**Background**

Many people want a bedside clock that wakes them with real bells instead of a beep, and that looks like the clocks their grandparents had. We want to sell a twin bell alarm clock: a round clock with hands, two bells on top, a hammer that strikes them and a handle to lift it by. It stands on a night table in a dry, heated bedroom. We plan 100,000 a year.

We are a clock and giftware maker. Our own shop and regular suppliers cover die casting, moulding, turning, wire and sheet work, heading, woodwork, printing, plating, painting and assembly. Movements, motors, electronics, glass, springs and fasteners can be bought.

**Goals**

- The visible face is at least 75 mm across and tilts up by 5 to 20 degrees, toward a head on a pillow.
- The alarm strikes both bells, on a cell anywhere from 1.6 V down to 1.2 V.
- The user can silence it by hand. If nobody does, it stops by itself within an hour.
- One cell lasts a year with a minute of ringing a day.
- Time and alarm are set without tools, and the cell is changed without tools.

**Constraints**

- Size as it stands on the table: at most 145 mm high, 105 mm wide and 80 mm deep.
- Mass with cell: at most 300 g.
- It stays upright on a slope of 8 degrees, whichever way it faces.
- The handle takes an upward pull of 10 N, more than three times the clock's weight, without bending for good.
- Power is one AA cell (IEC LR6: 13.5 to 14.5 mm across, 49.2 to 50.5 mm long, 1.5 V). A cell put in backwards must not close the circuit.
- No sealing against water is needed.

**Design reasoning**

Sizes are in mm. Depths run back from the drum's front face; heights run up from its axis.

**What the brief asks in numbers**

1. **Energy rules out clockwork and limits the ringer.** A spring that needs winding cannot run for a year unattended, so the clock takes a quartz movement. A minute a day at an estimated 0.2 A uses 0.2 x 365 / 60 = 1.2 Ah. An alkaline AA holds about 2.5 Ah, which would leave the movement some 0.15 mA on average, but only if all of it could be used.

2. **The handle's pull is the main outside load.** Each end carries 5 N.

**Fitting the works into a round drum**

3. **Two layers, not one.** The movement (54 x 40 x 14) sits behind the dial, with the motor above the cell in a second layer behind it. A single layer would make a flatter clock. At the 105 width limit the bore's radius is about 51, which leaves 31 above the movement. The motor with its shaft is 25 + 9.5 = 34.5 long, so it does not fit upright; turned to point backwards, it saves no depth; laid across, its cam no longer throws sideways, as the hammer needs. Two layers fit a drum 92 across, 94 at its front bead, and 51.5 deep with the cover.

4. **The drum is the frame, in 0.5 steel.** A moulded drum would be one piece fewer to paint, but posts and feet must stay tight under the hammer. An M3 stud tightened to 0.3 N·m pulls with about 0.3 / (0.2 x 0.003) = 500 N. Under an 8 mm flange that is 500 / 42 = 12 MPa, held for years, and ABS would creep. Here serrated flange nuts bear on the steel itself. Saddles on the ABS chassis keep them from turning, but lie outside the clamped joint.

**Ringing two bells from 1.5 V**

5. **A motor, not a magnet.** A magnet pulls one way, so it needs a return spring and a breaker contact whose gap is set by hand. A 130 size motor with an eccentric cam drives the hammer both ways.

6. **The lever.** The cam's throw is 1.5, acting 8 below the pivot: 10.6 degrees, of which play in the fork takes about one. The head sits 23 above the pivot and needs 9.8 degrees, or 23 x sin 9.8° = 3.9, to reach a bell.

7. **Springy prongs absorb the bells' tolerances.** With a stiff fork, a bell standing too near would jam the cam. The two acetal prongs give at an estimated 1.4 N/mm. A bell 0.5 too near asks for at most 0.5 x 8 / 23 = 0.17 of flexing, or 0.24 N. At an estimated running load of 1.2 N a prong sees 1.2 x 15.7 / 1.51 = 12 MPa just above its thickened root. The cam is PA6, so that unlike plastics rub.

8. **One loop, two conditions.** Current passes through slide switch, motor and the movement's alarm contact in series, so the bells ring only when armed and due. The 3.3 ohm winding limits a stalled motor to 1.6 / 3.3 = 0.485 A, under the 0.5 A rating of switch and contact. That leaves only 3%, so the motor's order must bar windings below 1.6 / 0.5 = 3.2 ohm.

**Bells and handle on one pair of studs**

9. **One joint holds three things.** Each post's collar, the bell's crown and the handle's flattened end are clamped by one cap nut. The bell's rim stays free, 3.8 from the drum's bead.

10. **Handle of 2.6 steel wire.** Its weak section is the flat end, 5.1 x 1.04. If each half worked alone as a cantilever, 5 N x 30.5 / 0.92 = 166 MPa, below the yield of cold-worked C10C, some 300 MPa.

**A face that stays in register**

11. **The hour marks are on the glass, over a plain linen dial.** Glass, spacer ring and chassis are keyed to each other, so the marks line up with the hands.

12. **Foam takes up the play.** A strip 3 thick, fitted at 2.2, presses the glass on the drum's lip and the chassis on its nuts.

**Standing and leaning**

13. **Two feet and the rear rim.** Three contacts never rock, where four feet would on an uneven table. The ball feet are 70 apart, and the clock leans back 11 degrees until the cover's rim meets the table.

**Making it at 100,000 a year**

- Drum and bells: steel DC01, deep drawn, then pierced so that the holes stay true; painted. The drum's bead is rolled before painting, so that the rollers cannot mark the paint.
- Posts, feet, hammer head, stem and pivot pin: C10C, cold headed. Threads are rolled; the feet are finished by turning. The pivot pin is nickel plated, the rest brass plated.
- Handle: C10C wire, flattened, pierced, bent and brass plated. Bends keep an inside radius of at least one wire.
- Chassis, cover, ring, door and knobs: ABS mouldings with draft, cored bosses and windows where hooks would need side cores.
- Rocker: acetal, moulded round the hammer's stem.
- Hands: aluminium strip 0.4 thick, stamped with drawn collars on the three that sit on pipes, and anodised.
- Centre cap: headed brass. Dial: die-cut card.
- Motor strap and contacts: stamped and bent from strip. Cell spring: coiled wire.
- Bought: movement, motor, switch, glass, foam, nuts, screws, leads and cell.

**Order of assembly**

1. Screw the movement to the chassis, glue on the dial, and press on the hands in a jig that takes its 12 from the chassis's notches.
2. Stick foam and glass to the spacer ring and add them to the chassis.
3. Slide these works into the drum, drop in the four nuts, and screw in posts and feet.
4. Feed the hammer through its slot, slip in the pivot pin, and push on the knobs.
5. Fit motor, strap, switch and contacts to the cover; solder the leads; screw the cover on.
6. Add bells, handle, cap nuts, cell and door. Test the ringing.

**Check against the brief**

- Visible face 75 or more: met, 83.5.
- Tilt 5 to 20 degrees: met, 11.
- Both bells struck from 1.2 to 1.6 V: to be tested. At a crawl the cam stops the head about 0.1 short of the bell, so the blow relies on speed and the prongs' whip. A bell 0.5 too far away makes that 0.6; if the blow then fails at 1.2 V, the cam's throw must grow.
- Silenced by hand: met, by a switch with 3 of travel. Stops within an hour: to be tested on the bought movement, whose contact should open after 20 to 50 minutes.
- A year on one cell: missed by the sum, as only about half of the cell's 2.5 Ah comes above 1.2 V, and ringing alone takes 1.2 Ah. Before release the motor must be changed for one that still rings both bells at 1.2 V, if more softly, on some (1.25 - 0.9) x 60 / 365 = 0.06 A; this takes the movement at 0.1 mA, or 0.9 Ah a year, which is to be measured. The model still has the 0.2 A motor.
- Setting and cell change without tools: met, with two knobs and a snap door.
- Height 145: met, 129. Width 105: met, 94. Depth 80: met, about 68 as it leans.
- Mass 300 g: met, by estimate about 230 g and 23 g for the cell.
- Slope of 8 degrees: to be tested. The estimate is 11 degrees in the worst direction, sideways and back, because the rear rests on one point.
- Pull of 10 N: to be tested, for the drum's 0.5 wall round the posts. The handle's flat end bears it, at 166 MPa.
- AA cell: met. The bay is 56.8 x 15, and the spring takes up the length.
- Reversed cell: met. Two ribs hold its flat end about 0.5 off the plus contact.

Trade-offs I accept:

- Nothing centres the hammer when the motor stops, so it may rest on a bell.
- The hammer's slot stays open to dust.
- The marks lie 6.8 in front of the minute hand, so from 30 degrees aside the reading shifts by about a minute.

design.py (build123d, millimetres) builds the pieces and their assembly, and ends with product, the parts list, where each made piece names the folder of its shop programs. Its other words: bodies: what moves as one, the first standing still; joins: how the copies of a body hold; joints: a tree, each at 0 in the pose drawn; holds_by: the pair that keeps a setting, or hand, or load; stops: copies that meet at the end of a range; followers: pushed along until they touch; cables: drawn only; order: each copy with the way it comes from, and how far; show: about six seconds of the product at work; pushed: stays until it is moved on; limbs: a latch, tab or flap that bends as part of its piece; yearly: how many are made in a year; spec: the ratings, loads, sizes and flows of such a product; turn: leaves its place by turning; tolerances: datums, sizes and fits that matter, by piece. Part 1 of 2:

FILE: design.py
"""Twin bell alarm clock: a steel drum, a bought quartz movement, and a hammer rocked by a motor.

The clock's own axes: z runs from the front face to the back, y points to 12 o'clock, x to 9 o'clock.
"""
from math import acos, atan2, copysign, cos, degrees, hypot, radians, sin, tan

from build123d import *


# Case and face
CASE_R, CASE_DEPTH, CASE_T, WINDOW_D = 46, 49.5, 0.5, 83.5
BEAD_R, BEAD_EDGE, BEAD_SLOPE = 47, 2, 14
BORE_R = CASE_R - CASE_T
STUD_D, PITCH, STUD_HOLE, STUD_L, STUD_TIP = 3, 0.5, 3.2, 6, 0.4  # M3
BLANK_R, STUD_PILOT = (STUD_D - 0.65 * PITCH) / 2, 0.3  # a full-size step centres each stud in the drum
SLOT_W, SLOT_L, SLOT_R = 9.5, 8.5, 0.5  # passes the hammer's head
LENS_D, LENS_T, NOTCH_D = 88, 2, 2.6  # a notch behind the lip keys the hour marks
FOAM_W, FOAM_T, FOAM_FITTED = 2, 3, 2.2  # a foam strip takes up the play of glass, ring and studs
RING_SEAT = CASE_T + LENS_T + FOAM_FITTED
MARK_R, DOT_D, MARK_DEPTH = 37, 2.4, 0.5
RING_R, DIAL_Z, DIAL_T, DIAL_D, DIAL_HOLE = 42.2, 12, 0.5, 87, 6.8
KEYS, KEY_W = (-115, 0, 115), 1.4  # unevenly spaced, so that the ring fits the chassis one way only

# Bells, handle and feet
BELL_ANGLE, BELL_Z, BELL_TOP, BELL_T = 29.5, 25, 65.8, 0.8
BELL_FLAT, BELL_ARCS, BELL_SKIRT = 3.5, [(50, 7), (13, 77)], 3.3  # arcs: radius, angle
SEAT_D, SEAT_H = 6.6, 1  # the post's collar under the bell
POST_AF, POST_L, POST_STUD = 4.5, BELL_TOP - BELL_T - CASE_R, 4.9
WIRE_D, EYE_END, EYE_FLAT, EYE_SLOT = 2.6, 5, 3.2, 1.2  # the slots let the handle pass the splayed studs
EYE_T, EYE_W, EYE_BLEND = 0.4 * WIRE_D, 1.96 * WIRE_D, 1.2 * WIRE_D
HEEL_R, HEEL_ANGLE, HANDLE_LEG, KNEE_R, KNEE_ANGLE = 4, 26, 10.8, 14, 36
FOOT_ANGLE, FOOT_Z, FOOT_AF, FOOT_HEX, FOOT_NECK, FOOT_L, BALL_R = 145, 18, 5.5, 5.5, 3.3, 15, 2.7
FOOT_R, HEX_CHAMFER = FOOT_AF / 2 - 0.1, 0.6
NECK_Z, NECK_FILLET = FOOT_L - (BALL_R**2 - FOOT_NECK**2 / 4) ** 0.5, 0.6

# Hands: depth, angle from 12, seat and hub diameter
HAND_T, COLLAR = 0.4, 0.6
HAND_GRIP = {"alarm": 0.1, "hour": 0.09, "minute": 0.07}  # each acetal pipe is squeezed by about 2%
HANDS = {"alarm": (10.6, -3, 5.6, 7.6), "hour": (9, -57, 4.4, 7.2), "minute": (7.3, 58, 3, 5.4), "second": (5.7, 107, 2, 4.6)}
BLADES = {  # one edge of each blade: half width, reach
    "alarm": [(0.55, 0), (0.4, 19.2)],
    "hour": [(0.6, 0), (1.15, 9), (0.5, 15.1), (3.7, 17.7), (3, 21.8), (1.3, 25.2), (0.3, 29.1)],  # a spade of three arcs
    "minute": [(1, 0), (1.9, 22), (0.65, 28), (0.6, 33.6)],
    "second": [(0.7, -10.5), (0.5, 36.5)],
}
CAP_D, CAP_H, CAP_PIN, CAP_PIN_L = 5.4, 1.8, 1.2, 4

# Mouldings
WALL, RIB, DRAFT, PLAY, ROOT_R = 1.8, 1.1, 0.6, 0.2, 0.45
SCREW_D, PILOT, SCREW_HOLE, BOSS_D, BOSS_H = 2.2, 1.7, 2.5, 4.6, 6
PLATE_R, PLATE_Z = BORE_R - 0.8, DIAL_Z + DIAL_T
DECK = PLATE_Z + WALL
INNER = CASE_DEPTH + PLAY
BACK = INNER + WALL
BOSS_Z = INNER - BOSS_H
NUT_AF, NUT_H, LOCK_NUT_H, NUT_FLANGE_D, NUT_FLANGE_T, NUT_SINK = 5.5, 2.4, 3.7, 8, 0.8, 0.3  # M3, DIN 1587 and DIN 6923
NUT_R = (BORE_R**2 - NUT_FLANGE_D**2 / 4) ** 0.5  # the flange bears on the drum itself
SADDLE_R, SADDLE_W, SADDLE_T = NUT_R - NUT_FLANGE_T - PLAY, 9.6, 2.2
STUDS = [(s * a, z) for a, z in ((BELL_ANGLE, BELL_Z), (FOOT_ANGLE, FOOT_Z)) for s in (-1, 1)]
PILLAR_R = 38
PILLARS = [(PILLAR_R * sin(radians(a)), PILLAR_R * cos(radians(a))) for a in (-60, 60, 170)]

# Movement and knobs
MOVEMENT, MOVEMENT_BOSS, EARS, EAR_H, EAR_T = (54, 40, 14), 8, [(-31, -8), (31, -8)], 8.6, 1.5
STEMS, SET_D, SET_FLAT, SET_Z = [(-23, 2.5), (23, 2.5)], 3, 1, DECK + 6
DISH_D, DISH_DEPTH, DISH_WALL, KNOB_D, KNOB_H, KNOB_FLANGE = 17, 3.5, 1.5, 11, 9.5, 1.2
KNOB_Z = BACK - DISH_DEPTH - DISH_WALL - 0.6 - KNOB_FLANGE
KNOB_ROOF, KNOB_SEAT, KNOB_RIBS, KNOB_GRIP = KNOB_H - 1.5, 4.5, 18, 0.1

# Hammer and its drive
HEAD_D, HEAD_L, HEAD_Y, STEM_D, STEM_IN = 6.5, 5.5, 57, 3, 1.2
HEAD_EDGE, STEM_TIP, STEM_HOLE = 0.4, 0.3, 2.95  # the stem's knurled ends are drawn plain
PIVOT_Y, PIVOT_D, PIVOT_REAR_D, PIVOT_L, PIVOT_STEP = 34, 2.5, 3, 35, 26.5
PIVOT_BOSS, PIVOT_PLAY, PIVOT_SLIP, LAND = 6, 0.15, 0.08, 3
HUB_D, HUB_L, HUB_FLOAT, SOCKET, WEB_T = 6, 22, 0.3, (3.2, 10.5), 2
HUB_Z = BELL_Z - HUB_D / 2
STEM_L = HEAD_Y + STEM_IN - PIVOT_Y - SOCKET[0]
CAM_Y, CAM_D, CAM_L, THROW, FORK_X, SWING = 26, 7, 5, 1.5, 4.3, 9.8
PRONG_W, PRONG_T, PRONG_TAPER = 6, 1.6, [(0, 1.2), (0.8, 1), (18.6, 0.58), (19.6, 0.45)]  # height, scale of the section
MOTOR_Y, MOTOR_Z, MOTOR_D, MOTOR_FLATS, MOTOR_L, SHAFT_D = 20, INNER - 8.2, 20, 15, 25, 2  # 130 size motor
STRAP_Y, STRAP_W, STRAP_T, STRAP_R, STRAP_X, STRAP_END, STRAP_LEG = 16, 7, 0.3, 1.8, 22, 25.5, 10.8
STRAP_H = BOSS_Z - MOTOR_Z + MOTOR_FLATS / 2 - 0.45  # short, so that it springs on the motor with some 20 N
SWITCH_X, SWITCH_Y, SWITCH_EAR, SWITCH_TRAVEL, SWITCH_T, LEVER = 19.5, 27, 7.5, 3, 0.5, 3
SWITCH_SCREWS, STRAP_SCREWS = [(SWITCH_X + s * SWITCH_EAR, SWITCH_Y) for s in (-1, 1)], [(s * STRAP_X, STRAP_Y) for s in (-1, 1)]

# Bay for an AA cell (IEC LR6)
CELL_D, CELL_L, CELL_Z = 14.3, 50.3, INNER - 7.7
BAY_Y, BAY_L, BAY_W, BAY_WALL, BAY_FLOOR = -20, 56.8, 15, 1.5, CELL_Z - CELL_D / 2
SCOOP, SCOOP_R, LEDGE = (16, -6), 8, 2  # room for a fingertip beside the cell's plus end
DOOR_L, DOOR_W, DOOR_R, DOOR_PLAY, TAB_X, TAB_W = 64, BAY_W + 2 * LEDGE, 5, 0.2, 12, 5
LATCH_EDGE, LATCH_ROOT, LATCH_NECK, LATCH_T, LATCH_DEEP, BARB, BARB_W = 13.3, -19, 6, 2.2, 3, 1.2, 5
GRIP_X, GRIP_W, GRIP_H, GRIP_LIP = -6.5, 6, 4.6, 1.2
CLIP_T, CLIP_W, CLIP_L, CLIP_GAP, CLIP_Z, PIP_D, PIP_H = 0.3, 7, 12, 1.55, INNER - 0.3, 2.4, 0.6
TAG_L, TAG_TOE, TAG_HOLE, TAG_END = 27, 1.2, 1.5, 2
LANCE_W, LANCE_L, LANCE_RISE, LANCE_ROOT = 3, 6, 7, 22  # its tip hooks under the bay's floor
CLIP_X = (BAY_L + BAY_WALL) / 2
CONTACT_X = BAY_L / 2 - CLIP_T
SPRING_D, SPRING_WIRE, SPRING_FREE, SPRING_L = 4.8, 0.45, 10, 2 * CONTACT_X - PIP_H - CELL_L

# The clock leans back until the cover's rim meets the floor.
DROP, BASE = -(CASE_R + FOOT_L) * cos(radians(FOOT_ANGLE)) - CASE_R, BACK - FOOT_Z
LEAN = degrees(acos(-BALL_R / hypot(DROP, BASE)) - atan2(BASE, DROP))
CLOCK = Pos(0, 0, CASE_R * cos(radians(LEAN)) + BACK * sin(radians(LEAN))) * Rot(-LEAN, 0, 0) * Plane((0, 0, 0), (-1, 0, 0), (0, 1, 0)).location
UP = (Align.CENTER, Align.CENTER, Align.MIN)
DOWN = (Align.CENTER, Align.CENTER, Align.MAX)


def spoke(angle, radius, depth):
    """A place on the drum, clockwise from 12, with z pointing outward and y to the front."""
    return Rot(0, 0, angle) * Pos(0, radius, depth) * Rot(-90, 0, 0)


def turned(points):
    """A solid of revolution about z from corners (radius, z); a third size rounds the corner."""
    with BuildPart() as body:
        with BuildSketch(Plane.XZ):
            Polygon(*[p[:2] for p in points], align=None)
            for r, z, radius in (p for p in points if len(p) == 3):
                fillet(vertices().sort_by_distance((r, z))[0], radius)
        revolve(axis=Axis.Z)
    return body.part


def boss(z, height, d=BOSS_D, draft=1):
    """A drafted boss with a rounded root, rising by height from the face at z."""
    root, sunk = d / 2 + abs(height) * tan(radians(draft)), z - copysign(0.5, height)
    return turned([(0, sunk), (root + 0.6, sunk), (root + 0.6, z), (root, z, ROOT_R), (d / 2, z + height), (0, z + height)])


def pilot(z, depth):
    """A cored hole for a tapping screw, from its mouth at z."""
    return turned([(0, z), (PILOT / 2 + 0.03, z), (PILOT / 2 + 0.03 - abs(depth) * tan(radians(DRAFT)), z + depth), (0, z + depth)])


def pin_hole(mouth, floor, d, lead, length):
    """A seat for the pivot pin, with a lead-in of that width and length."""
    return turned([(0, mouth), (d / 2 + lead, mouth), (d / 2, mouth + copysign(length, floor - mouth)), (d / 2, floor), (0, floor)])


def stud(z, length):
    """An M3 stud with a chamfered tip; its rolled thread starts one pitch from the shoulder at z."""
    r, tip, start = STUD_D / 2, z + length, z + copysign(PITCH, length)
    return turned([(0, z), (BLANK_R, z), (BLANK_R, start), (r, start), (r, tip - copysign(STUD_TIP, length)), (r - STUD_TIP, tip), (0, tip)])


def drum_stud():
    return Cylinder(STUD_D / 2, STUD_PILOT, align=DOWN, mode=Mode.PRIVATE) + stud(-STUD_PILOT, STUD_PILOT - STUD_L)


def shell(flat, arcs, skirt, thickness):
    """A cup of sheet that opens toward z: a flat bottom, arcs (outer radius, angle) and a straight skirt."""
    with BuildPart() as cup:
        with BuildSketch(Plane.XZ):
            with BuildLine():
                rims = []
                for inset in (0, thickness):
                    last = Line((0, inset), (flat, inset))
                    for radius, angle in arcs:
                        last = JernArc(last @ 1, last % 1, radius - copysign(inset, angle), angle)
                    rims.append(Line(last @ 1, last @ 1 + last % 1 * skirt) @ 1)
                Line(*rims)
                Line((0, 0), (0, thickness))
            make_face()
        revolve(axis=Axis.Z)
    return cup.part


def make_case(cup=None, window=WINDOW_D):
    """A drum that swells to a bead at its front; cup and window: the straight drawn shape before the bead is rolled."""
    flat, slope = BEAD_R - BEAD_EDGE, radians(BEAD_SLOPE)
    blend = (flat + BEAD_EDGE * cos(slope) - CASE_R) / (1 - cos(slope))
    skirt = CASE_DEPTH - BEAD_EDGE - (BEAD_EDGE + blend) * sin(slope)
    with BuildPart() as case:
        add(cup or shell(flat, [(BEAD_EDGE, 90 + BEAD_SLOPE), (blend, -BEAD_SLOPE)], skirt, CASE_T))
        Cylinder(window / 2, 4 * CASE_T, mode=Mode.SUBTRACT)
        with Locations([spoke(a, CASE_R, z) for a, z in STUDS]):
            Cylinder(STUD_HOLE / 2, 4, mode=Mode.SUBTRACT)
        with BuildSketch(Plane(spoke(0, CASE_R, BELL_Z))):
            RectangleRounded(SLOT_W, SLOT_L, SLOT_R)
        extrude(amount=2, both=True, mode=Mode.SUBTRACT)
    return case.part


def make_lens():
    with BuildPart() as lens:
        Cylinder(LENS_D / 2, LENS_T, align=UP)
        with Locations((LENS_D / 2, 0)):
            Hole(NOTCH_D / 2)
        with BuildSketch():
            for first in (30, 60):
                with PolarLocations(MARK_R, 4, first):
                    Circle(DOT_D / 2)
            with PolarLocations(MARK_R, 4):
                SlotOverall(6, 1.2)
        extrude(amount=MARK_DEPTH, mode=Mode.SUBTRACT)
    return lens.part


def make_spacer_ring():
    """Its flange carries the foam strip, and centres and keys the glass; three ribs run on into notches of the chassis."""
    seat, lip, rebate, out, dial = RING_SEAT, CASE_T + 0.8, LENS_D / 2 + PLAY, BORE_R - PLAY, DIAL_D / 2 + 0.3
    with BuildPart() as ring:
        with BuildSketch(Plane.XY.offset(seat + 1.5)):
            with Locations([Rot(0, 0, a) * Pos(0, out - 1.1) for a in KEYS]):
                Rectangle(KEY_W, 2)
        extrude(amount=DECK - seat - 1.5, taper=DRAFT)
        with Locations((0, 0, DIAL_Z)):
            Cylinder(dial, DECK, align=UP, mode=Mode.SUBTRACT)
        add(turned([(RING_R - 0.1, seat), (rebate, seat), (rebate + 0.1, lip), (out - 0.05, lip), (out, seat),
                    (out - 0.05, seat + 1.5), (RING_R + 1.6, seat + 1.5, ROOT_R), (RING_R + 1.5, DIAL_Z), (RING_R + 0.1, DIAL_Z)]))
        with Locations((LENS_D / 2, 0, seat)):
            Cone(NOTCH_D / 2 - 0.17, NOTCH_D / 2 - 0.12, seat - lip, align=DOWN)
    return ring.part


def make_dial():
    with BuildPart() as dial:
        Cylinder(DIAL_D / 2, DIAL_T, align=UP)
        Hole(DIAL_HOLE / 2)
    return dial.part


def make_hand(name):
    """A flat blade along y, with a drawn collar that grips its pipe."""
    (seat, hub), edge = HANDS[name][2:], BLADES[name]
    with BuildPart() as hand:
        with BuildSketch():
            with BuildLine():
                if name == "hour":
                    for k in range(0, len(edge) - 1, 2):
                        ThreePointArc(*edge[k:k + 3])
                else:
                    Polyline(*edge)
                tip = RadiusArc(edge[-1], (0, sum(edge[-1])), -edge[-1][0])
                Polyline(tip @ 1, (0, edge[0][1]), edge[0])
            make_face()
            mirror(about=Plane.YZ)
            if name == "minute":  # the leaf's belly and neck
                for (_, reach), radius in zip(edge[1:3], (20, 8)):
                    fillet([v for v in vertices() if abs(v.Y - reach) < 0.01], radius)
            Circle(hub / 2)
            fillet([v for v in vertices() if abs(hypot(v.X, v.Y) - hub / 2) < 0.01 and abs(v.Y) > 1 or v.Y < -hub], 0.4)
        extrude(amount=HAND_T)
        if name != "second":
            Cylinder((seat + HAND_T) / 2, HAND_T + COLLAR, align=UP)
        Cylinder(seat / 2, 4, mode=Mode.SUBTRACT)
    return hand.part


def make_centre_cap(staked=True):
    """A domed rivet whose shoulder is staked over the second hand; its knurled pin enters the seconds shaft."""
    r, pin, tip = HANDS["second"][2] / 2, CAP_PIN / 2, HAND_T + CAP_PIN_L
    shoulder = [(r - 0.05, 0), (r - 0.05, HAND_T + 0.7), (pin, HAND_T + 0.7)]
    if staked:
        shoulder = [(r, 0), (r, HAND_T), (r + 0.3, HAND_T), (r + 0.3, HAND_T + 0.25), (pin, HAND_T + 0.25)]
    with BuildPart() as cap:
        with BuildSketch(Plane.XZ):
            with BuildLine():
                Polyline((CAP_D / 2, -0.7), (CAP_D / 2, 0), *shoulder, (pin, tip - 0.3), (pin - 0.15, tip), (0, tip), (0, -CAP_H))
                TangentArc((0, -CAP_H), (CAP_D / 2, -0.7), tangent=(1, 0))
            make_face()
        revolve(axis=Axis.Z)
    return cap.part


def make_bell():
    with BuildPart() as bell:
        add(shell(BELL_FLAT, BELL_ARCS, BELL_SKIRT, BELL_T))
        Hole(STUD_HOLE / 2)
    return bell.part


def make_bell_post():
    with BuildPart() as post:
        with BuildSketch():
            RegularPolygon(POST_AF / 2, 6, major_radius=False)
        extrude(amount=POST_L)
        with Locations((0, 0, POST_L)):
            Cylinder(SEAT_D / 2, SEAT_H, align=DOWN)
        add([drum_stud(), stud(POST_L, POST_STUD)])
    return post.part


def make_foot():
    with BuildPart() as foot:
        with BuildSketch():
            RegularPolygon(FOOT_AF / 2, 6, major_radius=False)
        extrude(amount=FOOT_HEX)
        add(turned([(0, 0), (FOOT_R + 1, 0), (FOOT_R + 1, FOOT_HEX - HEX_CHAMFER), (FOOT_R, FOOT_HEX), (0, FOOT_HEX)]), mode=Mode.INTERSECT)
        with BuildSketch(Plane.XZ):
            with BuildLine():
                Polyline((0, FOOT_L + BALL_R), (0, FOOT_HEX), (FOOT_R, FOOT_HEX), (FOOT_NECK / 2, NECK_Z))
                TangentArc((0, FOOT_L + BALL_R), (FOOT_NECK / 2, NECK_Z), tangent=(1, 0))
            make_face()
            fillet([v for v in vertices() if abs(v.Y - NECK_Z) < 0.01], NECK_FILLET)
        revolve(axis=Axis.Z)
        add(drum_stud())
    return foot.part


def handle_path():
    """The wire's centre line, from one tip to the crown."""
    eye = spoke(-BELL_ANGLE, BELL_TOP + WIRE_D / 2, 0)
    with BuildLine():
        tip = Line((eye * Pos(EYE_END, 0)).position, (eye * Pos(-EYE_FLAT - EYE_BLEND, 0)).position)
        heel = JernArc(tip @ 1, tip % 1, HEEL_R, -HEEL_ANGLE)
        leg = Line(heel @ 1, heel @ 1 + heel % 1 * HANDLE_LEG)
        knee = JernArc(leg @ 1, leg % 1, KNEE_R, KNEE_ANGLE)
        slope = BELL_ANGLE + HEEL_ANGLE - KNEE_ANGLE
        crown = JernArc(knee @ 1, knee % 1, (knee @ 1).X / sin(radians(slope)), slope)
    return [tip, heel, leg, knee, crown]


def make_handle():
    """An arch of wire, with its ends flattened on the bells' side."""
    tip, *arch = handle_path()
    eye = spoke(-BELL_ANGLE, BELL_TOP, 0)
    round_end = Plane(tip @ 1, x_dir=(0, 0, 1), z_dir=tip % 1)
    with BuildPart() as handle:
        with BuildSketch(round_end.offset(-EYE_BLEND)) as flat:
            with Locations((0, (EYE_T - WIRE_D) / 2)):
                Rectangle(EYE_W, EYE_T)
        with BuildSketch(round_end) as wire:
            Circle(WIRE_D / 2)
        loft()
        extrude(flat.sketch, amount=-EYE_END - EYE_FLAT)
        sweep(wire.sketch, Wire(arch))
        with BuildSketch(Plane(eye * Pos(EYE_SLOT / 2, 0))):
            SlotCenterToCenter(EYE_SLOT, STUD_HOLE)
        extrude(amount=WIRE_D, mode=Mode.SUBTRACT)
        mirror(about=Plane.YZ)
    return handle.part


def make_hammer_head():
    with BuildPart() as head:
        Cylinder(HEAD_D / 2, HEAD_L)
        fillet(head.edges().filter_by(GeomType.CIRCLE), HEAD_EDGE)
        with Locations(spoke(180, -STEM_IN, 0)):
            add(turned([(0, -0.3 * STEM_HOLE), (STEM_HOLE / 2, 0), (STEM_HOLE / 2, HEAD_D), (0, HEAD_D)]), mode=Mode.SUBTRACT)
    return head.part


def make_hammer_stem():
    with BuildPart() as stem:
        Cylinder(STEM_D / 2, STEM_L, align=UP)
        chamfer(stem.edges().filter_by(GeomType.CIRCLE), STEM_TIP)
    return stem.part


def make_rocker():
    """Moulded on the stem. Its hub bears at both ends, beside the stem and behind the cam, which runs between two springy prongs."""
    r, end, lever, wide = HUB_D / 2, HUB_L - HUB_D / 2, CAM_Y - PIVOT_Y, FORK_X + 1.8
    front, rear = (PIVOT_D + PIVOT_PLAY) / 2, (PIVOT_REAR_D + PIVOT_PLAY) / 2
    with BuildPart() as rocker:
        with BuildSketch():
            Polygon((-wide, lever - 3.8), (wide, lever - 3.8), (wide, lever + 3.8), (1.5, 0), (-1.5, 0), (-wide, lever + 3.8), align=None)
            fillet(vertices().filter_by(lambda v: v.Y < -1), 1.5)
        extrude(amount=-WEB_T)
        add(turned([(0, -r), (r - 0.05, -r), (r, 0), (r - 0.2, end), (0, end)]))
        with Locations(spoke(0, 0, 0)):
            Cylinder(r - 0.2, SOCKET[1], align=UP)
        for x in (-FORK_X, FORK_X):
            for z, size in PRONG_TAPER:
                with BuildSketch(Plane((x, lever, z))):
                    Ellipse(size * PRONG_W / 2, size * PRONG_T / 2, rotation=90)
            loft(ruled=True)
        add(spoke(0, SOCKET[0], 0) * make_hammer_stem(), mode=Mode.SUBTRACT)
        add(turned([(0, -r), (front, -r), (front, LAND - r), (front + 0.05, LAND - r + 0.2), (rear - 0.03, end - LAND - 0.5),
                    (rear, end - LAND - 0.3), (rear, end), (0, end)]), mode=Mode.SUBTRACT)
    return rocker.part


def pivot_profile():
    front, rear = PIVOT_D / 2, PIVOT_REAR_D / 2
    return [(0, 0), (front - 0.3, 0), (front, 0.5), (front, PIVOT_STEP - 0.5), (rear, PIVOT_STEP), (rear, PIVOT_L - 0.5), (rear - 0.3, PIVOT_L), (0, PIVOT_L)]


def make_pivot_pin():
    """Stepped to the hub's drafted bore; it is shut in between chassis and cover, and sets them to each other."""
    with BuildPart() as pin:
        add(turned(pivot_profile()))
    return pin.part


def make_cam():
    with BuildPart() as cam:
        with Locations((0, THROW)):
            Cone(CAM_D / 2 + 0.03, CAM_D / 2 - 0.03, CAM_L)
        Hole(SHAFT_D / 2 - 0.025)
        with BuildSketch(Plane.XY.offset(-CAM_L / 2)):
            SlotArc(Edge.make_circle(2.9, start_angle=65, end_angle=115), 1.6)  # cores the heavy side
        extrude(amount=CAM_L, taper=DRAFT, mode=Mode.SUBTRACT)
    return cam.part

def nut_seat():
    """The room for a flange nut, open to the back and to the drum; the V floor bears on two flats, and the cheeks hold two more."""
    half, corner, r = NUT_AF / 2, NUT_AF / 2 / cos(radians(30)), NUT_FLANGE_D / 2 + PLAY
    with BuildPart() as seat:
        with BuildSketch():
            side = [(half + 0.15, -5), (half + 0.05, (corner - 0.06) / 2)]
            Polygon(*side, (0, corner), *[(-x, y) for x, y in side[::-1]], align=None)
        extrude(amount=-STUD_L)
        with BuildSketch():
            Circle(r)
            Polygon((-r, 0), (-r - 0.1, -5), (r + 0.1, -5), (r, 0), align=None)
        extrude(amount=2)
    return seat.part

def make_chassis():
    """The plate behind the dial. The foam presses its four saddles on the nuts of posts and feet; pillars carry the cover."""
    pivot_top = HUB_Z - HUB_FLOAT
    with BuildPart() as chassis:
        add(turned([(0, PLATE_Z), (PLATE_R, PLATE_Z), (PLATE_R - 0.1, DECK + 3), (PLATE_R - 1.4, DECK + 3), (PLATE_R - 1.5, DECK, ROOT_R), (0, DECK)]))
        for angle, z in STUDS:
            with BuildSketch(Plane(Rot(0, 0, angle) * Pos(0, SADDLE_R - 0.03, DECK))):
                Rectangle(SADDLE_W, 5, align=(Align.CENTER, Align.MAX))
                with Locations((0, -SADDLE_T)):
                    Rectangle(NUT_AF + 0.8, 5, align=(Align.CENTER, Align.MAX), mode=Mode.SUBTRACT)
            extrude(amount=z + 3.5 - DECK, taper=DRAFT)
            add(spoke(angle, SADDLE_R, z) * nut_seat(), mode=Mode.SUBTRACT)
        with BuildSketch(Plane.XY.offset(DECK + 4)):
            with Locations([Rot(0, 0, a) * Pos(0, PLATE_R) for a in KEYS]):
                Rectangle(KEY_W + PLAY, 4.6)
        extrude(amount=-WALL - 5, taper=DRAFT, mode=Mode.SUBTRACT)
        with Locations(PILLARS):
            add(boss(DECK, INNER - DECK, 5.2, draft=1.6))
            add(turned([(0, PLATE_Z), (2.2, PLATE_Z), (1.4, BOSS_Z), (0, BOSS_Z)]), mode=Mode.SUBTRACT)
            add(pilot(INNER, -BOSS_H - 0.5), mode=Mode.SUBTRACT)
        with Locations(EARS):
            add(boss(DECK, EAR_H))
            add(pilot(DECK + EAR_H, -EAR_H), mode=Mode.SUBTRACT)
        with Locations((0, PIVOT_Y)):
            add(boss(DECK, pivot_top - DECK, PIVOT_BOSS))
            add(pin_hole(pivot_top, DECK, PIVOT_D + PIVOT_SLIP, 0.3, 0.6), mode=Mode.SUBTRACT)
        Hole(MOVEMENT_BOSS / 2 + 0.1)
    return chassis.part


def bay_outline(wall=0):
    with BuildSketch() as outline:
        RectangleRounded(BAY_L + 2 * wall, BAY_W + 2 * wall, 1 + wall)
        with Locations(SCOOP):
            Circle(SCOOP_R + wall)
    return outline.sketch


def door_outline(margin=0):
    with BuildSketch() as outline:
        RectangleRounded(DOOR_L + 2 * margin, DOOR_W + 2 * margin, DOOR_R + margin)
        with Locations(SCOOP):
            Circle(SCOOP_R + LEDGE + margin)
    return outline.sketch


def make_bay():
    """The room for the cell; two ribs beside the plus contact hold a reversed cell off it, and their ramps lead the cell in."""
    with BuildPart() as bay:
        extrude(Pos(0, BAY_Y, INNER) * bay_outline(), amount=BAY_FLOOR - INNER, taper=DRAFT)
        for y in (-CLIP_W / 2 - 1, CLIP_W / 2 + 1):
            for z, reach, width in ((0, 1.5, 1.2), (11.5, 1.4, 1), (14.5, -0.2, 0.9)):
                with BuildSketch(Plane((BAY_L / 2 + 1, BAY_Y + y, BAY_FLOOR + z))):
                    Rectangle(1 + reach, width, align=(Align.MAX, Align.CENTER))
            loft(ruled=True, mode=Mode.SUBTRACT)
    return bay.part


def make_dishes(wall=0):
    """The recesses for the knobs."""
    r, z = DISH_D / 2 + wall, BACK - DISH_DEPTH - wall
    with BuildPart() as dishes:
        with Locations(STEMS):
            add(turned([(0, z), (r - 1, z, 1 + wall), (r, BACK), (0, BACK)]))
    return dishes.part


def make_back_cover():
    """Closes the drum, and carries the cell, the motor, the switch and the pivot pin's rear end."""
    spigot, mouth, pivot_top = BORE_R - PLAY, Pos(0, BAY_Y, INNER), HUB_Z + HUB_L + HUB_FLOAT
    with BuildPart() as cover:
        add(turned([(0, BACK), (CASE_R, BACK, 0.5), (CASE_R, INNER), (spigot, INNER), (spigot - 0.05, INNER - 3), (spigot - 0.4, INNER - 4),
                    (spigot - 1.25, INNER - 4), (spigot - 1.3, INNER, ROOT_R), (0, INNER)]))
        add(make_dishes(DISH_WALL))
        extrude(mouth * door_outline(BAY_WALL), amount=-WALL)
        extrude(mouth * bay_outline(BAY_WALL), amount=BAY_FLOOR - BAY_WALL - INNER, taper=DRAFT)
        # Motor cradle: two saddles and two end stops
        with BuildSketch(Plane.XY.offset(INNER)):
            with Locations((0, MOTOR_Y - 2), (0, MOTOR_Y - MOTOR_L + 4)):
                Rectangle(MOTOR_D + 3, RIB)
        extrude(amount=MOTOR_Z + 1.5 - INNER, taper=DRAFT)
        with BuildSketch(Plane.XY.offset(INNER)):
            with Locations((0, MOTOR_Y + RIB / 2 + 0.1), (0, MOTOR_Y - MOTOR_L - RIB / 2 - 0.1)):
                Rectangle(10, RIB)
        extrude(amount=-2.8)
        add(MOTOR_AT * motor_can(), mode=Mode.SUBTRACT)
        with Locations(STRAP_SCREWS + SWITCH_SCREWS):
            add(boss(INNER, -BOSS_H))
            add(pilot(BOSS_Z, BOSS_H + 0.6), mode=Mode.SUBTRACT)
        with Locations((0, PIVOT_Y)):
            add(boss(INNER, pivot_top - INNER, PIVOT_BOSS))
            add(pin_hole(pivot_top, INNER + 0.4, PIVOT_REAR_D + PIVOT_SLIP, 0.6, 1), mode=Mode.SUBTRACT)
        add([make_bay(), make_dishes()], mode=Mode.SUBTRACT)
        extrude(mouth * door_outline(), amount=WALL, mode=Mode.SUBTRACT)
        # Windows for the door's tabs and latch, and saddles for the contacts
        ledge, out = INNER - WALL, BAY_W / 2 + BAY_WALL
        with Locations([(s * TAB_X, BAY_Y + DOOR_W / 2, ledge) for s in (-1, 1)]):
            Box(TAB_W + 1, 5, WALL + DOOR_PLAY, align=UP, mode=Mode.SUBTRACT)
        with Locations((0, BAY_Y - LATCH_EDGE, INNER)):
            Box(BARB_W + 1, 2 * BARB + 0.6, DOOR_PLAY, align=UP, mode=Mode.SUBTRACT)
        heel = LATCH_ROOT - LATCH_NECK - 0.5
        with Locations((heel, BAY_Y - LATCH_EDGE, ledge)):
            Box(BARB_W / 2 + 0.5 - heel, LATCH_EDGE - out, 2 * WALL, align=Align.MIN, mode=Mode.SUBTRACT)
        for s in (-1, 1):
            with Locations((s * (CLIP_X + 1.4), BAY_Y, ledge)):
                Box(2.8 - BAY_WALL, CLIP_W + 0.4, WALL, align=UP, mode=Mode.SUBTRACT)
            with Locations((s * CLIP_X, BAY_Y, CLIP_Z - 2 * CLIP_T)):
                Box(2.8, CLIP_W + 0.4, WALL, align=UP, mode=Mode.SUBTRACT)
        with BuildSketch(Plane.XY.offset(BACK)):
            with Locations(PILLARS):
                Circle(SCREW_HOLE / 2)
            with Locations(STEMS):
                Circle(KNOB_D / 2 + 2 * PLAY)
            with Locations((SWITCH_X, SWITCH_Y)):
                RectangleRounded(LEVER + SWITCH_TRAVEL + 1, LEVER + 1, 0.5)
        extrude(amount=-DISH_DEPTH - WALL, mode=Mode.SUBTRACT)
    return cover.part


def make_battery_door():
    """Two tabs at the top; at the bottom a springy arm with a barb, and a grip with a lip for the fingernail."""
    arm, heel = PLAY - LATCH_EDGE, LATCH_ROOT - LATCH_NECK
    with BuildPart() as door:
        extrude(door_outline(-PLAY), amount=WALL, taper=8)
        with Locations([(s * TAB_X, DOOR_W / 2 - 0.1) for s in (-1, 1)]):
            Box(TAB_W, 3.4, 1.3, align=DOWN)
        with BuildSketch():
            with Locations((heel, arm)):
                Rectangle(BARB_W / 2 - heel, LATCH_T, align=Align.MIN)
                Rectangle(LATCH_NECK, LATCH_EDGE - DOOR_W / 2 + 0.5, align=Align.MIN)
        extrude(amount=WALL)
        with Locations((heel, arm)):
            Box(BARB_W / 2 - heel, LATCH_T, LATCH_DEEP, align=(Align.MIN, Align.MIN, Align.MAX))
        with BuildSketch(Plane.YZ):
            Polygon((arm, -LATCH_DEEP), (arm, 0), (arm - BARB, 0), (arm - BARB, -0.4), align=None)
        extrude(amount=BARB_W / 2, both=True)
        with BuildSketch(Plane.YZ.offset(GRIP_X)):
            Polygon((arm, WALL), (arm + LATCH_T, WALL), (arm + LATCH_T - 0.6, GRIP_H), (arm - GRIP_LIP, GRIP_H), (arm - GRIP_LIP, GRIP_H - 0.9), (arm, WALL + 1.2), align=None)
        extrude(amount=GRIP_W / 2, both=True)
    return door.part


def make_contact():
    """A clip over the bay's end wall, with a pip on its inner leg. The outer leg toes in, hooks under the bay with a lance, and ends in a solder tag."""
    x, pip, top = BAY_WALL / 2 + CLIP_T, CELL_Z - CLIP_Z, -CLIP_T / 2
    inner = CLIP_T / 2 - x
    tag = Pos(inner + CLIP_GAP + CLIP_T, top) * Rot(0, 0, -TAG_TOE)
    with BuildPart() as contact:
        with BuildSketch(Plane.XZ):
            with BuildLine():
                FilletPolyline((inner, -CLIP_L), (inner, top), tag.position, (tag * Pos(0, -TAG_L)).position, radius=1.5 * CLIP_T)
            trace(line_width=CLIP_T)
        extrude(amount=CLIP_W / 2, both=True)
        for inset, mode in ((0, Mode.ADD), (CLIP_T, Mode.SUBTRACT)):
            with Locations(Pos(inset - x, 0, pip) * Rot(0, -90, 0)):
                Cone(PIP_D / 2 + PIP_H, PIP_D / 2, PIP_H, align=UP, mode=mode)
        with Locations(Plane.XZ * tag * Pos(0, TAG_END - TAG_L) * Rot(0, 90, 0)):
            Cylinder(TAG_HOLE / 2, 3 * CLIP_T, mode=Mode.SUBTRACT)
        for rise, thickness, mode in ((0, 2 * CLIP_T, Mode.SUBTRACT), (LANCE_RISE, CLIP_T, Mode.ADD)):
            with Locations(Plane.XZ * tag * Pos(0, -LANCE_ROOT) * Rot(0, 0, rise)):
                Box(thickness, LANCE_L, LANCE_W, align=(Align.CENTER, Align.MIN, Align.CENTER), mode=mode)
    return contact.part


def make_cell_spring():
    with BuildPart() as spring:
        Cylinder(SPRING_D / 2, SPRING_L, align=UP)
        Hole(SPRING_D / 2 - SPRING_WIRE)
    return spring.part


def make_motor_strap():
    with BuildPart() as strap:
        with BuildSketch(Plane.XZ):
            with BuildLine():
                half = [(STRAP_LEG, -STRAP_H - STRAP_T / 2), (STRAP_LEG, -STRAP_T / 2), (STRAP_END, -STRAP_T / 2)]
                FilletPolyline(*[(-x, z) for x, z in half[::-1]], *half, radius=STRAP_R + STRAP_T / 2)
            trace(line_width=STRAP_T)
        extrude(amount=STRAP_W / 2, both=True)
        with GridLocations(2 * STRAP_X, 0, 2, 1):
            Hole(SCREW_HOLE / 2)
    return strap.part


def make_knob():
    """Its flange lies behind the cover, which keeps it on; the slit hub springs on the flatted stem."""
    r, hub = KNOB_D / 2, 2.9
    with BuildPart() as knob:
        add(turned([(0, KNOB_H), (r - 0.7, KNOB_H), (r - 0.1, KNOB_H - 0.6), (r, KNOB_FLANGE), (r + 1.5, KNOB_FLANGE), (r + 1.5, 0), (r - 1.3, 0),
                    (r - 1.4, KNOB_ROOF, ROOT_R), (hub, KNOB_ROOF, ROOT_R), (hub - 0.1, 0), (0, 0)]))
        with Locations((0, 0, KNOB_H)), PolarLocations(r + 0.25, KNOB_RIBS):
            Cone(0.55, 0.75, KNOB_H - KNOB_FLANGE - DISH_WALL - 1, align=DOWN, mode=Mode.SUBTRACT)
        with BuildSketch():
            Circle((SET_D - KNOB_GRIP) / 2)
            split(bisect_by=Plane.YZ.offset(SET_FLAT - KNOB_GRIP / 2), keep=Keep.BOTTOM)
        extrude(amount=KNOB_ROOF, mode=Mode.SUBTRACT)
        with BuildSketch():
            Rectangle(1.3, 7.2)
        extrude(amount=KNOB_ROOF, taper=1, mode=Mode.SUBTRACT)
    return knob.part


# Bought parts
MOTOR_AT = Pos(0, MOTOR_Y, MOTOR_Z) * Rot(-90, 0, 0)
MOVEMENT_TAGS = [(x, -MOVEMENT[1] / 2 - 3, DECK + 8) for x in (16, -16, -8)]  # plus, minus, alarm
MOTOR_TAGS = [(x, MOTOR_Y - MOTOR_L - 3, MOTOR_Z - 2) for x in (7, -7)]
SWITCH_TAGS = [(SWITCH_X + x, SWITCH_Y, BOSS_Z - 8) for x in (4, 0)]
PIPE_END = DECK + 2


def make_foam_strip():
    with BuildPart() as strip:
        Cylinder(RING_R + FOAM_W - 0.1, FOAM_T, align=DOWN)
        Hole(RING_R - 0.1)
        with Locations((LENS_D / 2, 0)):
            Box(8, NOTCH_D + 1, 2 * FOAM_T, mode=Mode.SUBTRACT)
    return strip.part


def make_movement():
    with BuildPart() as movement:
        with BuildSketch(Plane.XY.offset(DECK)):
            RectangleRounded(*MOVEMENT[:2], 4)
        extrude(amount=MOVEMENT[2])
        with BuildSketch(Plane(Pos(0, EARS[0][1], DECK + EAR_H))):
            SlotCenterToCenter(2 * EARS[1][0], 6)
            with GridLocations(2 * EARS[1][0], 0, 2, 1):
                Circle(SCREW_HOLE / 2, mode=Mode.SUBTRACT)
        extrude(amount=EAR_T)
        with Locations((0, 0, PLATE_Z + PLAY)):
            Cylinder(MOVEMENT_BOSS / 2, WALL, align=UP)
        with Locations(MOVEMENT_TAGS):
            Box(2.5, 4, 0.4, align=(Align.CENTER, Align.MIN, Align.CENTER))
        Cylinder(HANDS["alarm"][2] / 2 + 0.25, PIPE_END, align=UP, mode=Mode.SUBTRACT)
        with Locations([(x, y, SET_Z) for x, y in STEMS]):
            Cylinder(SET_D / 2 + 0.05, MOVEMENT[2], align=UP, mode=Mode.SUBTRACT)
    return movement.part


def make_pipe(name, bore):
    """One of the movement's nested output shafts; the hand's collar stops on its shoulder."""
    z, _, seat, _ = HANDS[name]
    r, stop = (seat + HAND_GRIP[name]) / 2, z + HAND_T + COLLAR
    return turned([(bore / 2, z), (r, z), (r, stop), (r + 0.15, stop), (r + 0.15, PIPE_END), (bore / 2, PIPE_END)])


def make_seconds_shaft():
    z, r, socket = HANDS["second"][0] + HAND_T, HANDS["second"][2] / 2, CAP_PIN / 2 - 0.008
    return turned([(socket, z + 0.6), (r, z + 0.6), (r, PIPE_END), (0, PIPE_END), (0, z + CAP_PIN_L), (socket, z + CAP_PIN_L)])


def make_setting_stem():
    with BuildPart() as stem:
        Cylinder(SET_D / 2, KNOB_Z + KNOB_SEAT - SET_Z, align=UP)
        chamfer(stem.edges().sort_by(Axis.Z)[-1], 0.3)
        with Locations((SET_FLAT + 1, 0, KNOB_Z - SET_Z)):
            Box(2, SET_D, 10, align=UP, mode=Mode.SUBTRACT)
    return stem.part


def motor_can():
    with BuildPart() as can:
        Cylinder(MOTOR_D / 2, MOTOR_L, align=DOWN)
        Box(MOTOR_D, MOTOR_FLATS, MOTOR_L, align=DOWN, mode=Mode.INTERSECT)
    return can.part


def make_motor():
    with BuildPart() as motor:
        add(motor_can())
        Cylinder(3, 1.6, align=UP)
        with Locations((0, 0, -MOTOR_L)):
            Cylinder(5, 2, align=DOWN)
        with Locations([(x, MOTOR_Z - z, y - MOTOR_Y) for x, y, z in MOTOR_TAGS]):
            Box(1.6, 0.4, 3, align=UP)
        Cylinder(SHAFT_D / 2 + 0.03, 16, mode=Mode.SUBTRACT)
    return motor.part


def make_motor_shaft():
    return turned([(0, -8), (SHAFT_D / 2, -8), (SHAFT_D / 2, 9.2), (SHAFT_D / 2 - 0.3, 9.5), (0, 9.5)])


def make_switch():
    with BuildPart() as switch:
        Box(19.5, 5.8, SWITCH_T, align=DOWN)
        with GridLocations(2 * SWITCH_EAR, 0, 2, 1):
            Hole(1.2)
        Box(10.4, 5.8, 5, align=DOWN)
        with GridLocations(4, 0, 3, 1):
            Box(0.4, 1.5, 8, align=DOWN)
        Box(LEVER + SWITCH_TRAVEL, LEVER + 0.1, 3, align=DOWN, mode=Mode.SUBTRACT)
    return switch.part


def make_switch_lever():
    return Pos(0, 0, -3) * Box(LEVER, LEVER, 3 + BOSS_H + WALL + 2, align=UP)


def make_cell():
    r = CELL_D / 2
    return turned([(0, 0), (r - 0.4, 0), (r, 0.5), (r, 48.6), (r - 0.4, 49.1), (2.55, 49.1), (2.55, CELL_L), (0, CELL_L)])


def make_nut(domed=False):
    """M3: a cap nut (DIN 1587) or a serrated flange nut (DIN 6923)."""
    r, height = NUT_AF / 2, NUT_H if domed else LOCK_NUT_H
    with BuildPart() as nut:
        with BuildSketch():
            RegularPolygon(r, 6, major_radius=False, rotation=30)
        extrude(amount=height)
        add(turned([(0, 0), (r, 0), (r + 0.6, 0.35), (r + 0.6, height - 0.35), (r, height), (0, height)]), mode=Mode.INTERSECT)
        if domed:
            with BuildSketch(Plane.XZ):
                with BuildLine():
                    Polyline((0, 6), (0, NUT_H), (2.6, NUT_H), (2.6, 3.4))
                    RadiusArc((2.6, 3.4), (0, 6), -2.6)
                make_face()
            revolve(axis=Axis.Z)
        else:
            Cylinder(NUT_FLANGE_D / 2, NUT_FLANGE_T, align=UP)
            Cone(STUD_D / 2 + NUT_SINK, STUD_D / 2, NUT_SINK, align=UP, mode=Mode.SUBTRACT)
        Cylinder(STUD_D / 2, 3.6 if domed else height, align=UP, mode=Mode.SUBTRACT)
    return nut.part


def make_screw(length):
    with BuildPart() as screw:
        add(turned([(0, -length), (0.2, -length), (SCREW_D / 2, 1.76 - length), (SCREW_D / 2, 0), (2.1, 0), (2.1, 1.06), (1.4, 1.83), (0, 1.83)]))
        with Locations([Pos(0, 0, 1.83) * Rot(0, 0, a) for a in (0, 90)]):
            Box(2.2, 0.5, 2, mode=Mode.SUBTRACT)
    return screw.part


def hand_at(name):
    return CLOCK * Pos(0, 0, HANDS[name][0]) * Rot(0, 0, HANDS[name][1])


if __name__ == "__main__":
    bell, post, foot, nut, cap_nut = make_bell(), make_bell_post(), make_foot(), make_nut(), make_nut(domed=True)
    screw, long_screw, knob, contact, stem = make_screw(6.5), make_screw(9.5), make_knob(), make_contact(), make_setting_stem()
    bells, feet = STUDS[:2], STUDS[2:]
    assembly = Compound(children=[
        CLOCK * make_case(),  # Case-1
        CLOCK * Pos(0, 0, CASE_T) * make_lens(),  # Lens-1
        CLOCK * Pos(0, 0, RING_SEAT) * make_foam_strip(),  # Foam strip-1
        CLOCK * make_spacer_ring(),  # Spacer ring-1
        CLOCK * Pos(0, 0, DIAL_Z) * make_dial(),  # Dial-1
        CLOCK * make_chassis(),  # Chassis-1
        CLOCK * make_movement(),  # Movement-1
        CLOCK * make_pipe("alarm", 5),  # Alarm pipe-1
        CLOCK * make_pipe("hour", 3.6),  # Hour pipe-1
        CLOCK * make_pipe("minute", 2.2),  # Minute pipe-1
        CLOCK * make_seconds_shaft(),  # Seconds shaft-1
        *[CLOCK * Pos(x, y, SET_Z) * stem for x, y in STEMS],  # Setting stem
        *[CLOCK * Pos(x, y, KNOB_Z) * knob for x, y in STEMS],  # Knob
        hand_at("alarm") * make_hand("alarm"),  # Alarm hand-1
        hand_at("hour") * make_hand("hour"),  # Hour hand-1
        hand_at("minute") * make_hand("minute"),  # Minute hand-1
        hand_at("second") * make_hand("second"),  # Second hand-1
        hand_at("second") * make_centre_cap(),  # Centre cap-1
        *[CLOCK * spoke(a, NUT_R, z) * Rot(180, 0, 0) * nut for a, z in STUDS],  # Lock nut
        *[CLOCK * spoke(a, CASE_R, z) * foot for a, z in feet],  # Foot
        *[CLOCK * spoke(a, CASE_R, z) * post for a, z in bells],  # Bell post
        *[CLOCK * spoke(a, BELL_TOP, z) * Rot(180, 0, 0) * bell for a, z in bells],  # Bell
        CLOCK * Pos(0, 0, BELL_Z) * make_handle(),  # Handle-1
        *[CLOCK * spoke(a, BELL_TOP + EYE_T, z) * Rot(0, 0, 30) * cap_nut for a, z in bells],  # Cap nut, thread lock
        CLOCK * Pos(0, HEAD_Y, BELL_Z) * make_hammer_head(),  # Hammer head-1
        CLOCK * spoke(0, PIVOT_Y + SOCKET[0], BELL_Z) * make_hammer_stem(),  # Hammer stem-1
        CLOCK * Pos(0, PIVOT_Y, BELL_Z) * make_rocker(),  # Rocker-1

        CLOCK * Pos(0, PIVOT_Y, DECK) * make_pivot_pin(),  # Pivot pin-1
        CLOCK * make_back_cover(),  # Back cover-1
        CLOCK * MOTOR_AT * make_motor(),  # Motor-1
        CLOCK * MOTOR_AT * make_motor_shaft(),  # Motor shaft-1

        CLOCK * MOTOR_AT * Pos(0, 0, CAM_Y - MOTOR_Y) * make_cam(),  # Cam-1
        CLOCK * Pos(0, STRAP_Y, BOSS_Z) * make_motor_strap(),  # Motor strap-1
        CLOCK * Pos(SWITCH_X, SWITCH_Y, BOSS_Z) * make_switch(),  # Switch-1
        CLOCK * Pos(SWITCH_X - SWITCH_TRAVEL / 2, SWITCH_Y, BOSS_Z) * make_switch_lever(),  # Switch lever-1
        *[CLOCK * Pos(0, BAY_Y) * Rot(0, 0, a) * Pos(CLIP_X, 0, CLIP_Z) * contact for a in (0, 180)],  # Contact
        CLOCK * Pos(-CONTACT_X, BAY_Y, CELL_Z) * Rot(0, 90, 0) * make_cell_spring(),  # Cell spring-1
        CLOCK * Pos(SPRING_L - CONTACT_X, BAY_Y, CELL_Z) * Rot(0, 90, 0) * make_cell(),  # Cell-1
        CLOCK * Pos(0, BAY_Y, INNER) * make_battery_door(),  # Battery door-1
        *[CLOCK * Pos(x, y, DECK + EAR_H + EAR_T) * long_screw for x, y in EARS],  # Long screw
        *[CLOCK * Pos(x, y, BOSS_Z - STRAP_T) * Rot(180, 0, 0) * screw for x, y in STRAP_SCREWS],  # Screw
        *[CLOCK * Pos(x, y, BOSS_Z - SWITCH_T) * Rot(180, 0, 0) * screw for x, y in SWITCH_SCREWS],  # Screw
        *[CLOCK * Pos(x, y, BACK) * long_screw for x, y in PILLARS],  # Long screw
    ])


def at(x, y, z):
    """A point of the clock, as it stands."""
    return list((CLOCK * Pos(x, y, z)).position)


def way(x, y, z):
    return [a - b for a, b in zip(at(x, y, z), at(0, 0, 0))]


def outward(angle):
    return way(-sin(radians(angle)), cos(radians(angle)), 0)


def put(side, travel, *copies):
    return {"put": list(copies), "from": side, "travel": travel}


def made(folder, material, finish, **more):
    return {"folder": folder, "material": material, "finish": finish, **more}


def running(seconds):
    """The turns that the movement's train gives in that time: 720 : 12 : 1."""
    return {"second": 6 * seconds, "minute": 6 * seconds / 60, "hour": 6 * seconds / 720, "time knob": 6 * seconds / 60}


def slack(side):
    """A loop beside the movement, so that the lead can be soldered with the cover off."""
    return [((side * 36, -8, 29), (0, 1, 0)), ((side * 37, 5, 25), (0, 0, -1)), ((side * 37.5, -10, 20), (0, -1, 0)), ((side * 23, -26, 21), (-side, 0, 0))]


def lead(colour, *places):
    return {"d": 1, "finish": f"{colour} plastic", "through": [["frame", at(*p), way(*d)] for p, d in places]}


REAR, FRONT, NOON, HAMMER_TILT = way(0, 0, 1), way(0, 0, -1), way(0, 1, 0), 22
DARK, BLACK, GOLD, STEEL = "#3a3b41 paint", "#2e2f33 plastic", "#f3d2aa anodised", "cold-heading steel C10C"
QUARTZ = {"bought": "quartz alarm clock movement 1.5 V with 0.5 A alarm contact", "material": "acetal (POM)", "finish": BLACK}
MOTOR = {"bought": "DC motor 130 size 1.5 V 0.5 W, 3.3 ohm winding, 0.45 A stalled, with knurled shaft and suppression capacitor", "finish": "zinc steel"}
SWITCH = {"bought": "slide switch SPDT 0.5 A 50 V, screw ears 15 apart, lever 10 long"}
M3 = lambda a, b: {"male": True, "d": STUD_D, "pitch": PITCH, "from": [0, 0, a], "to": [0, 0, b]}
PLUS, MINUS = [(s * (BAY_L / 2 + CLIP_GAP + CLIP_T - TAG_L * sin(radians(TAG_TOE))), BAY_Y, CLIP_Z - TAG_L + 0.5) for s in (1, -1)]

product = {
    "name": "Twin bell alarm clock",
    "yearly": 100000,
    "pieces": {
        "Case": made("case", "steel DC01", DARK),
        "Bell": made("bell", "steel DC01", DARK),
        "Bell post": made("bell_post", STEEL, "brass", threads=[M3(-STUD_PILOT - PITCH, -STUD_L), M3(POST_L + PITCH, POST_L + POST_STUD)]),
        "Foot": made("foot", STEEL, "brass", threads=[M3(-STUD_PILOT - PITCH, -STUD_L)]),
        "Handle": made("handle", STEEL, "brass"),
        "Hammer head": made("hammer_head", STEEL, "brass"),
        "Hammer stem": made("hammer_stem", STEEL, "brass"),
        "Rocker": made("rocker", "acetal (POM)", "white plastic"),
        "Pivot pin": made("pivot_pin", STEEL, "nickel"),
        "Cam": made("cam", "PA6", "white plastic"),
        "Spacer ring": made("spacer_ring", "ABS", "#b9c4c6 plastic"),
        "Dial": made("dial", "card", "#b7b39e fabric"),  # linen laminated on card
        "Alarm hand": made("alarm_hand", "aluminium 1050-H14", GOLD),
        "Hour hand": made("hour_hand", "aluminium 1050-H14", GOLD),
        "Minute hand": made("minute_hand", "aluminium 1050-H14", GOLD),
        "Second hand": made("second_hand", "aluminium 1050-H14", GOLD),
        "Centre cap": made("centre_cap", "brass C260", "brass", set=True),
        "Chassis": made("chassis", "ABS", BLACK),
        "Back cover": made("back_cover", "ABS", BLACK),
        "Battery door": made("battery_door", "ABS", BLACK),
        "Knob": made("knob", "ABS", BLACK),
        "Motor strap": made("motor_strap", "stainless spring steel 301", "stainless steel", flexible=True),
        "Contact": made("contact", "brass C260", "nickel", flexible=True),
        "Cell spring": made("cell_spring", "spring steel", "nickel"),
        "Lens": {"bought": f"glass disc {LENS_D} x {LENS_T} with edge notch and engraved hour marks", "material": "glass", "finish": "clear", "inside": "black paint", "grams": 30},
        "Foam strip": {"bought": f"double-sided adhesive soft foam strip {FOAM_W} x {FOAM_T}, 267 long", "material": "foam", "finish": "light grey foam", "grams": 0.2},
        "Movement": {**QUARTZ, "material": "ABS", "grams": 18},
        **{name: {**QUARTZ, "finish": "white plastic", "grams": 0.2} for name in ("Alarm pipe", "Hour pipe", "Minute pipe", "Seconds shaft", "Setting stem")},
        "Motor": {**MOTOR, "grams": 16},
        "Motor shaft": {**MOTOR, "material": "steel C45", "grams": 0.4},  # its knurl is drawn plain
        "Switch": {**SWITCH, "finish": "zinc steel", "grams": 1},
        "Switch lever": {**SWITCH, "finish": BLACK, "grams": 0.2},
        "Cell": {"bought": "CELL AA"},
        "Lock nut": {"bought": "serrated flange lock nut M3, DIN 6923", "material": "cold-heading steel C10C", "finish": "zinc steel", "grams": 0.7,
                     "threads": [{**M3(NUT_SINK, LOCK_NUT_H), "male": False}]},
        "Cap nut, thread lock": {"bought": "DIN1587 M3", "finish": "brass"},
        "Screw": {"bought": "TAPPING 2.2x6.5"},
        "Long screw": {"bought": "TAPPING 2.2x9.5"},
    },
    "bodies": {
        "frame": ["Case-1"],
        "second hand": ["Seconds shaft-1", "Centre cap-1", "Second hand-1"],
        "minute hand": ["Minute pipe-1", "Minute hand-1"],
        "hour hand": ["Hour pipe-1", "Hour hand-1"],
        "alarm hand": ["Alarm pipe-1", "Alarm hand-1"],
        "time knob": ["Setting stem-1", "Knob-1"],
        "alarm knob": ["Setting stem-2", "Knob-2"],
        "rotor": ["Motor shaft-1", "Cam-1"],
        "hammer": ["Rocker-1", "Hammer stem-1", "Hammer head-1"],
        "lever": ["Switch lever-1"],
    },
    "joins": [
        ["Dial-1", "Chassis-1", "glue"],
        *[["Foam strip-1", name, "glue"] for name in ("Spacer ring-1", "Lens-1")],
        *[[f"{name} hand-1", f"{name} pipe-1", "press"] for name in ("Alarm", "Hour", "Minute")],
        ["Centre cap-1", "Second hand-1", "stake"],
        ["Centre cap-1", "Seconds shaft-1", "press"],  # the pin's knurl is drawn plain
        *[[f"Knob-{n}", f"Setting stem-{n}", "press"] for n in (1, 2)],  # pushed on by hand, the slit hub springing on the flat
        ["Hammer head-1", "Hammer stem-1", "press"],
        ["Rocker-1", "Hammer stem-1", "overmould"],
        ["Cam-1", "Motor shaft-1", "press"],
        *[[f"Contact-{n}", "Back cover-1", "snap"] for n in (1, 2)],
        ["Cell spring-1", "Contact-2", "solder"],
        ["Battery door-1", "Back cover-1", "snap"],
    ],
    "joints": [
        *[{"name": name, "type": "hinge", "on": "frame", "moves": f"{name} hand", "at": at(0, 0, DECK), "axis": REAR} for name in HANDS],
        *[{"name": name, "type": "hinge", "on": "frame", "moves": name, "at": at(*STEMS[n], SET_Z + 4), "axis": REAR, "holds_by": ["Movement-1", f"Setting stem-{n + 1}"]}
          for n, name in enumerate(("time knob", "alarm knob"))],
        {"name": "motor", "type": "hinge", "on": "frame", "moves": "rotor", "at": at(0, MOTOR_Y, MOTOR_Z), "axis": NOON},
        {"name": "strike", "type": "hinge", "on": "frame", "moves": "hammer", "at": at(0, PIVOT_Y, BELL_Z), "axis": REAR, "range": [-SWING, SWING]},
        {"name": "switch", "type": "slide", "on": "frame", "moves": "lever", "at": at(SWITCH_X, SWITCH_Y, BOSS_Z), "axis": way(1, 0, 0), "range": [0, SWITCH_TRAVEL],
         "holds_by": ["Switch-1", "Switch lever-1"]},
    ],
    "stops": [
        *[{"joint": "strike", "at": s * SWING, "between": ["Hammer head-1", f"Bell-{n}"]} for s, n in ((-1, 1), (1, 2))],
        *[{"joint": "switch", "at": end, "between": ["Switch lever-1", "Switch-1"]} for end in (0, SWITCH_TRAVEL)],
    ],
    "followers": [{"joint": "strike", "between": ["Rocker-1", "Cam-1"], "pushed": True}],
    "limbs": [{"name": "latch", "of": "Battery door-1", "box": [[LATCH_ROOT, -LATCH_EDGE - BARB, -LATCH_DEEP - 0.2], [BARB_W, -DOOR_W / 2 - 0.5, GRIP_H + 0.2]],
               "at": at(LATCH_ROOT, BAY_Y - LATCH_EDGE + PLAY + LATCH_T / 2, INNER), "axis": REAR, "range": [0, 4.5]}],
    "cables": [  # the cell feeds the movement; plus also runs through switch, motor and the alarm contact back to minus
        lead("red", (PLUS, (1, 0.5, -0.3)), *slack(1), (MOVEMENT_TAGS[0], (-1, 1, 0))),
        lead("black", (MINUS, (-1, 0.5, -0.3)), *slack(-1), (MOVEMENT_TAGS[1], (1, 1, 0))),
        lead("red", (PLUS, (1, 0.3, 0.5)), ((34, -8, 33), (0, 1, 0)), ((29, 14, 33), (-0.3, 1, 0)), (SWITCH_TAGS[0], (-0.3, 1, 0.3))),
        lead("yellow", (SWITCH_TAGS[1], (0, -1, -0.5)), ((17, 12, 33), (0, -1, 0)), ((13, -7, 37), (-1, -1, 0)), (MOTOR_TAGS[0], (-1, 0, 0))),
        lead("blue", (MOTOR_TAGS[1], (0, 0, -1)), ((-3, -14, 30.5), (1, -1, 0)), ((12, -30, 28), (0, -1, -1)), ((4, -32, 19), (-1, 0, 0)),
             ((-12, -31, 19), (-1, 0.5, 0)), (MOVEMENT_TAGS[2], (1, 1, 0.5))),
    ],
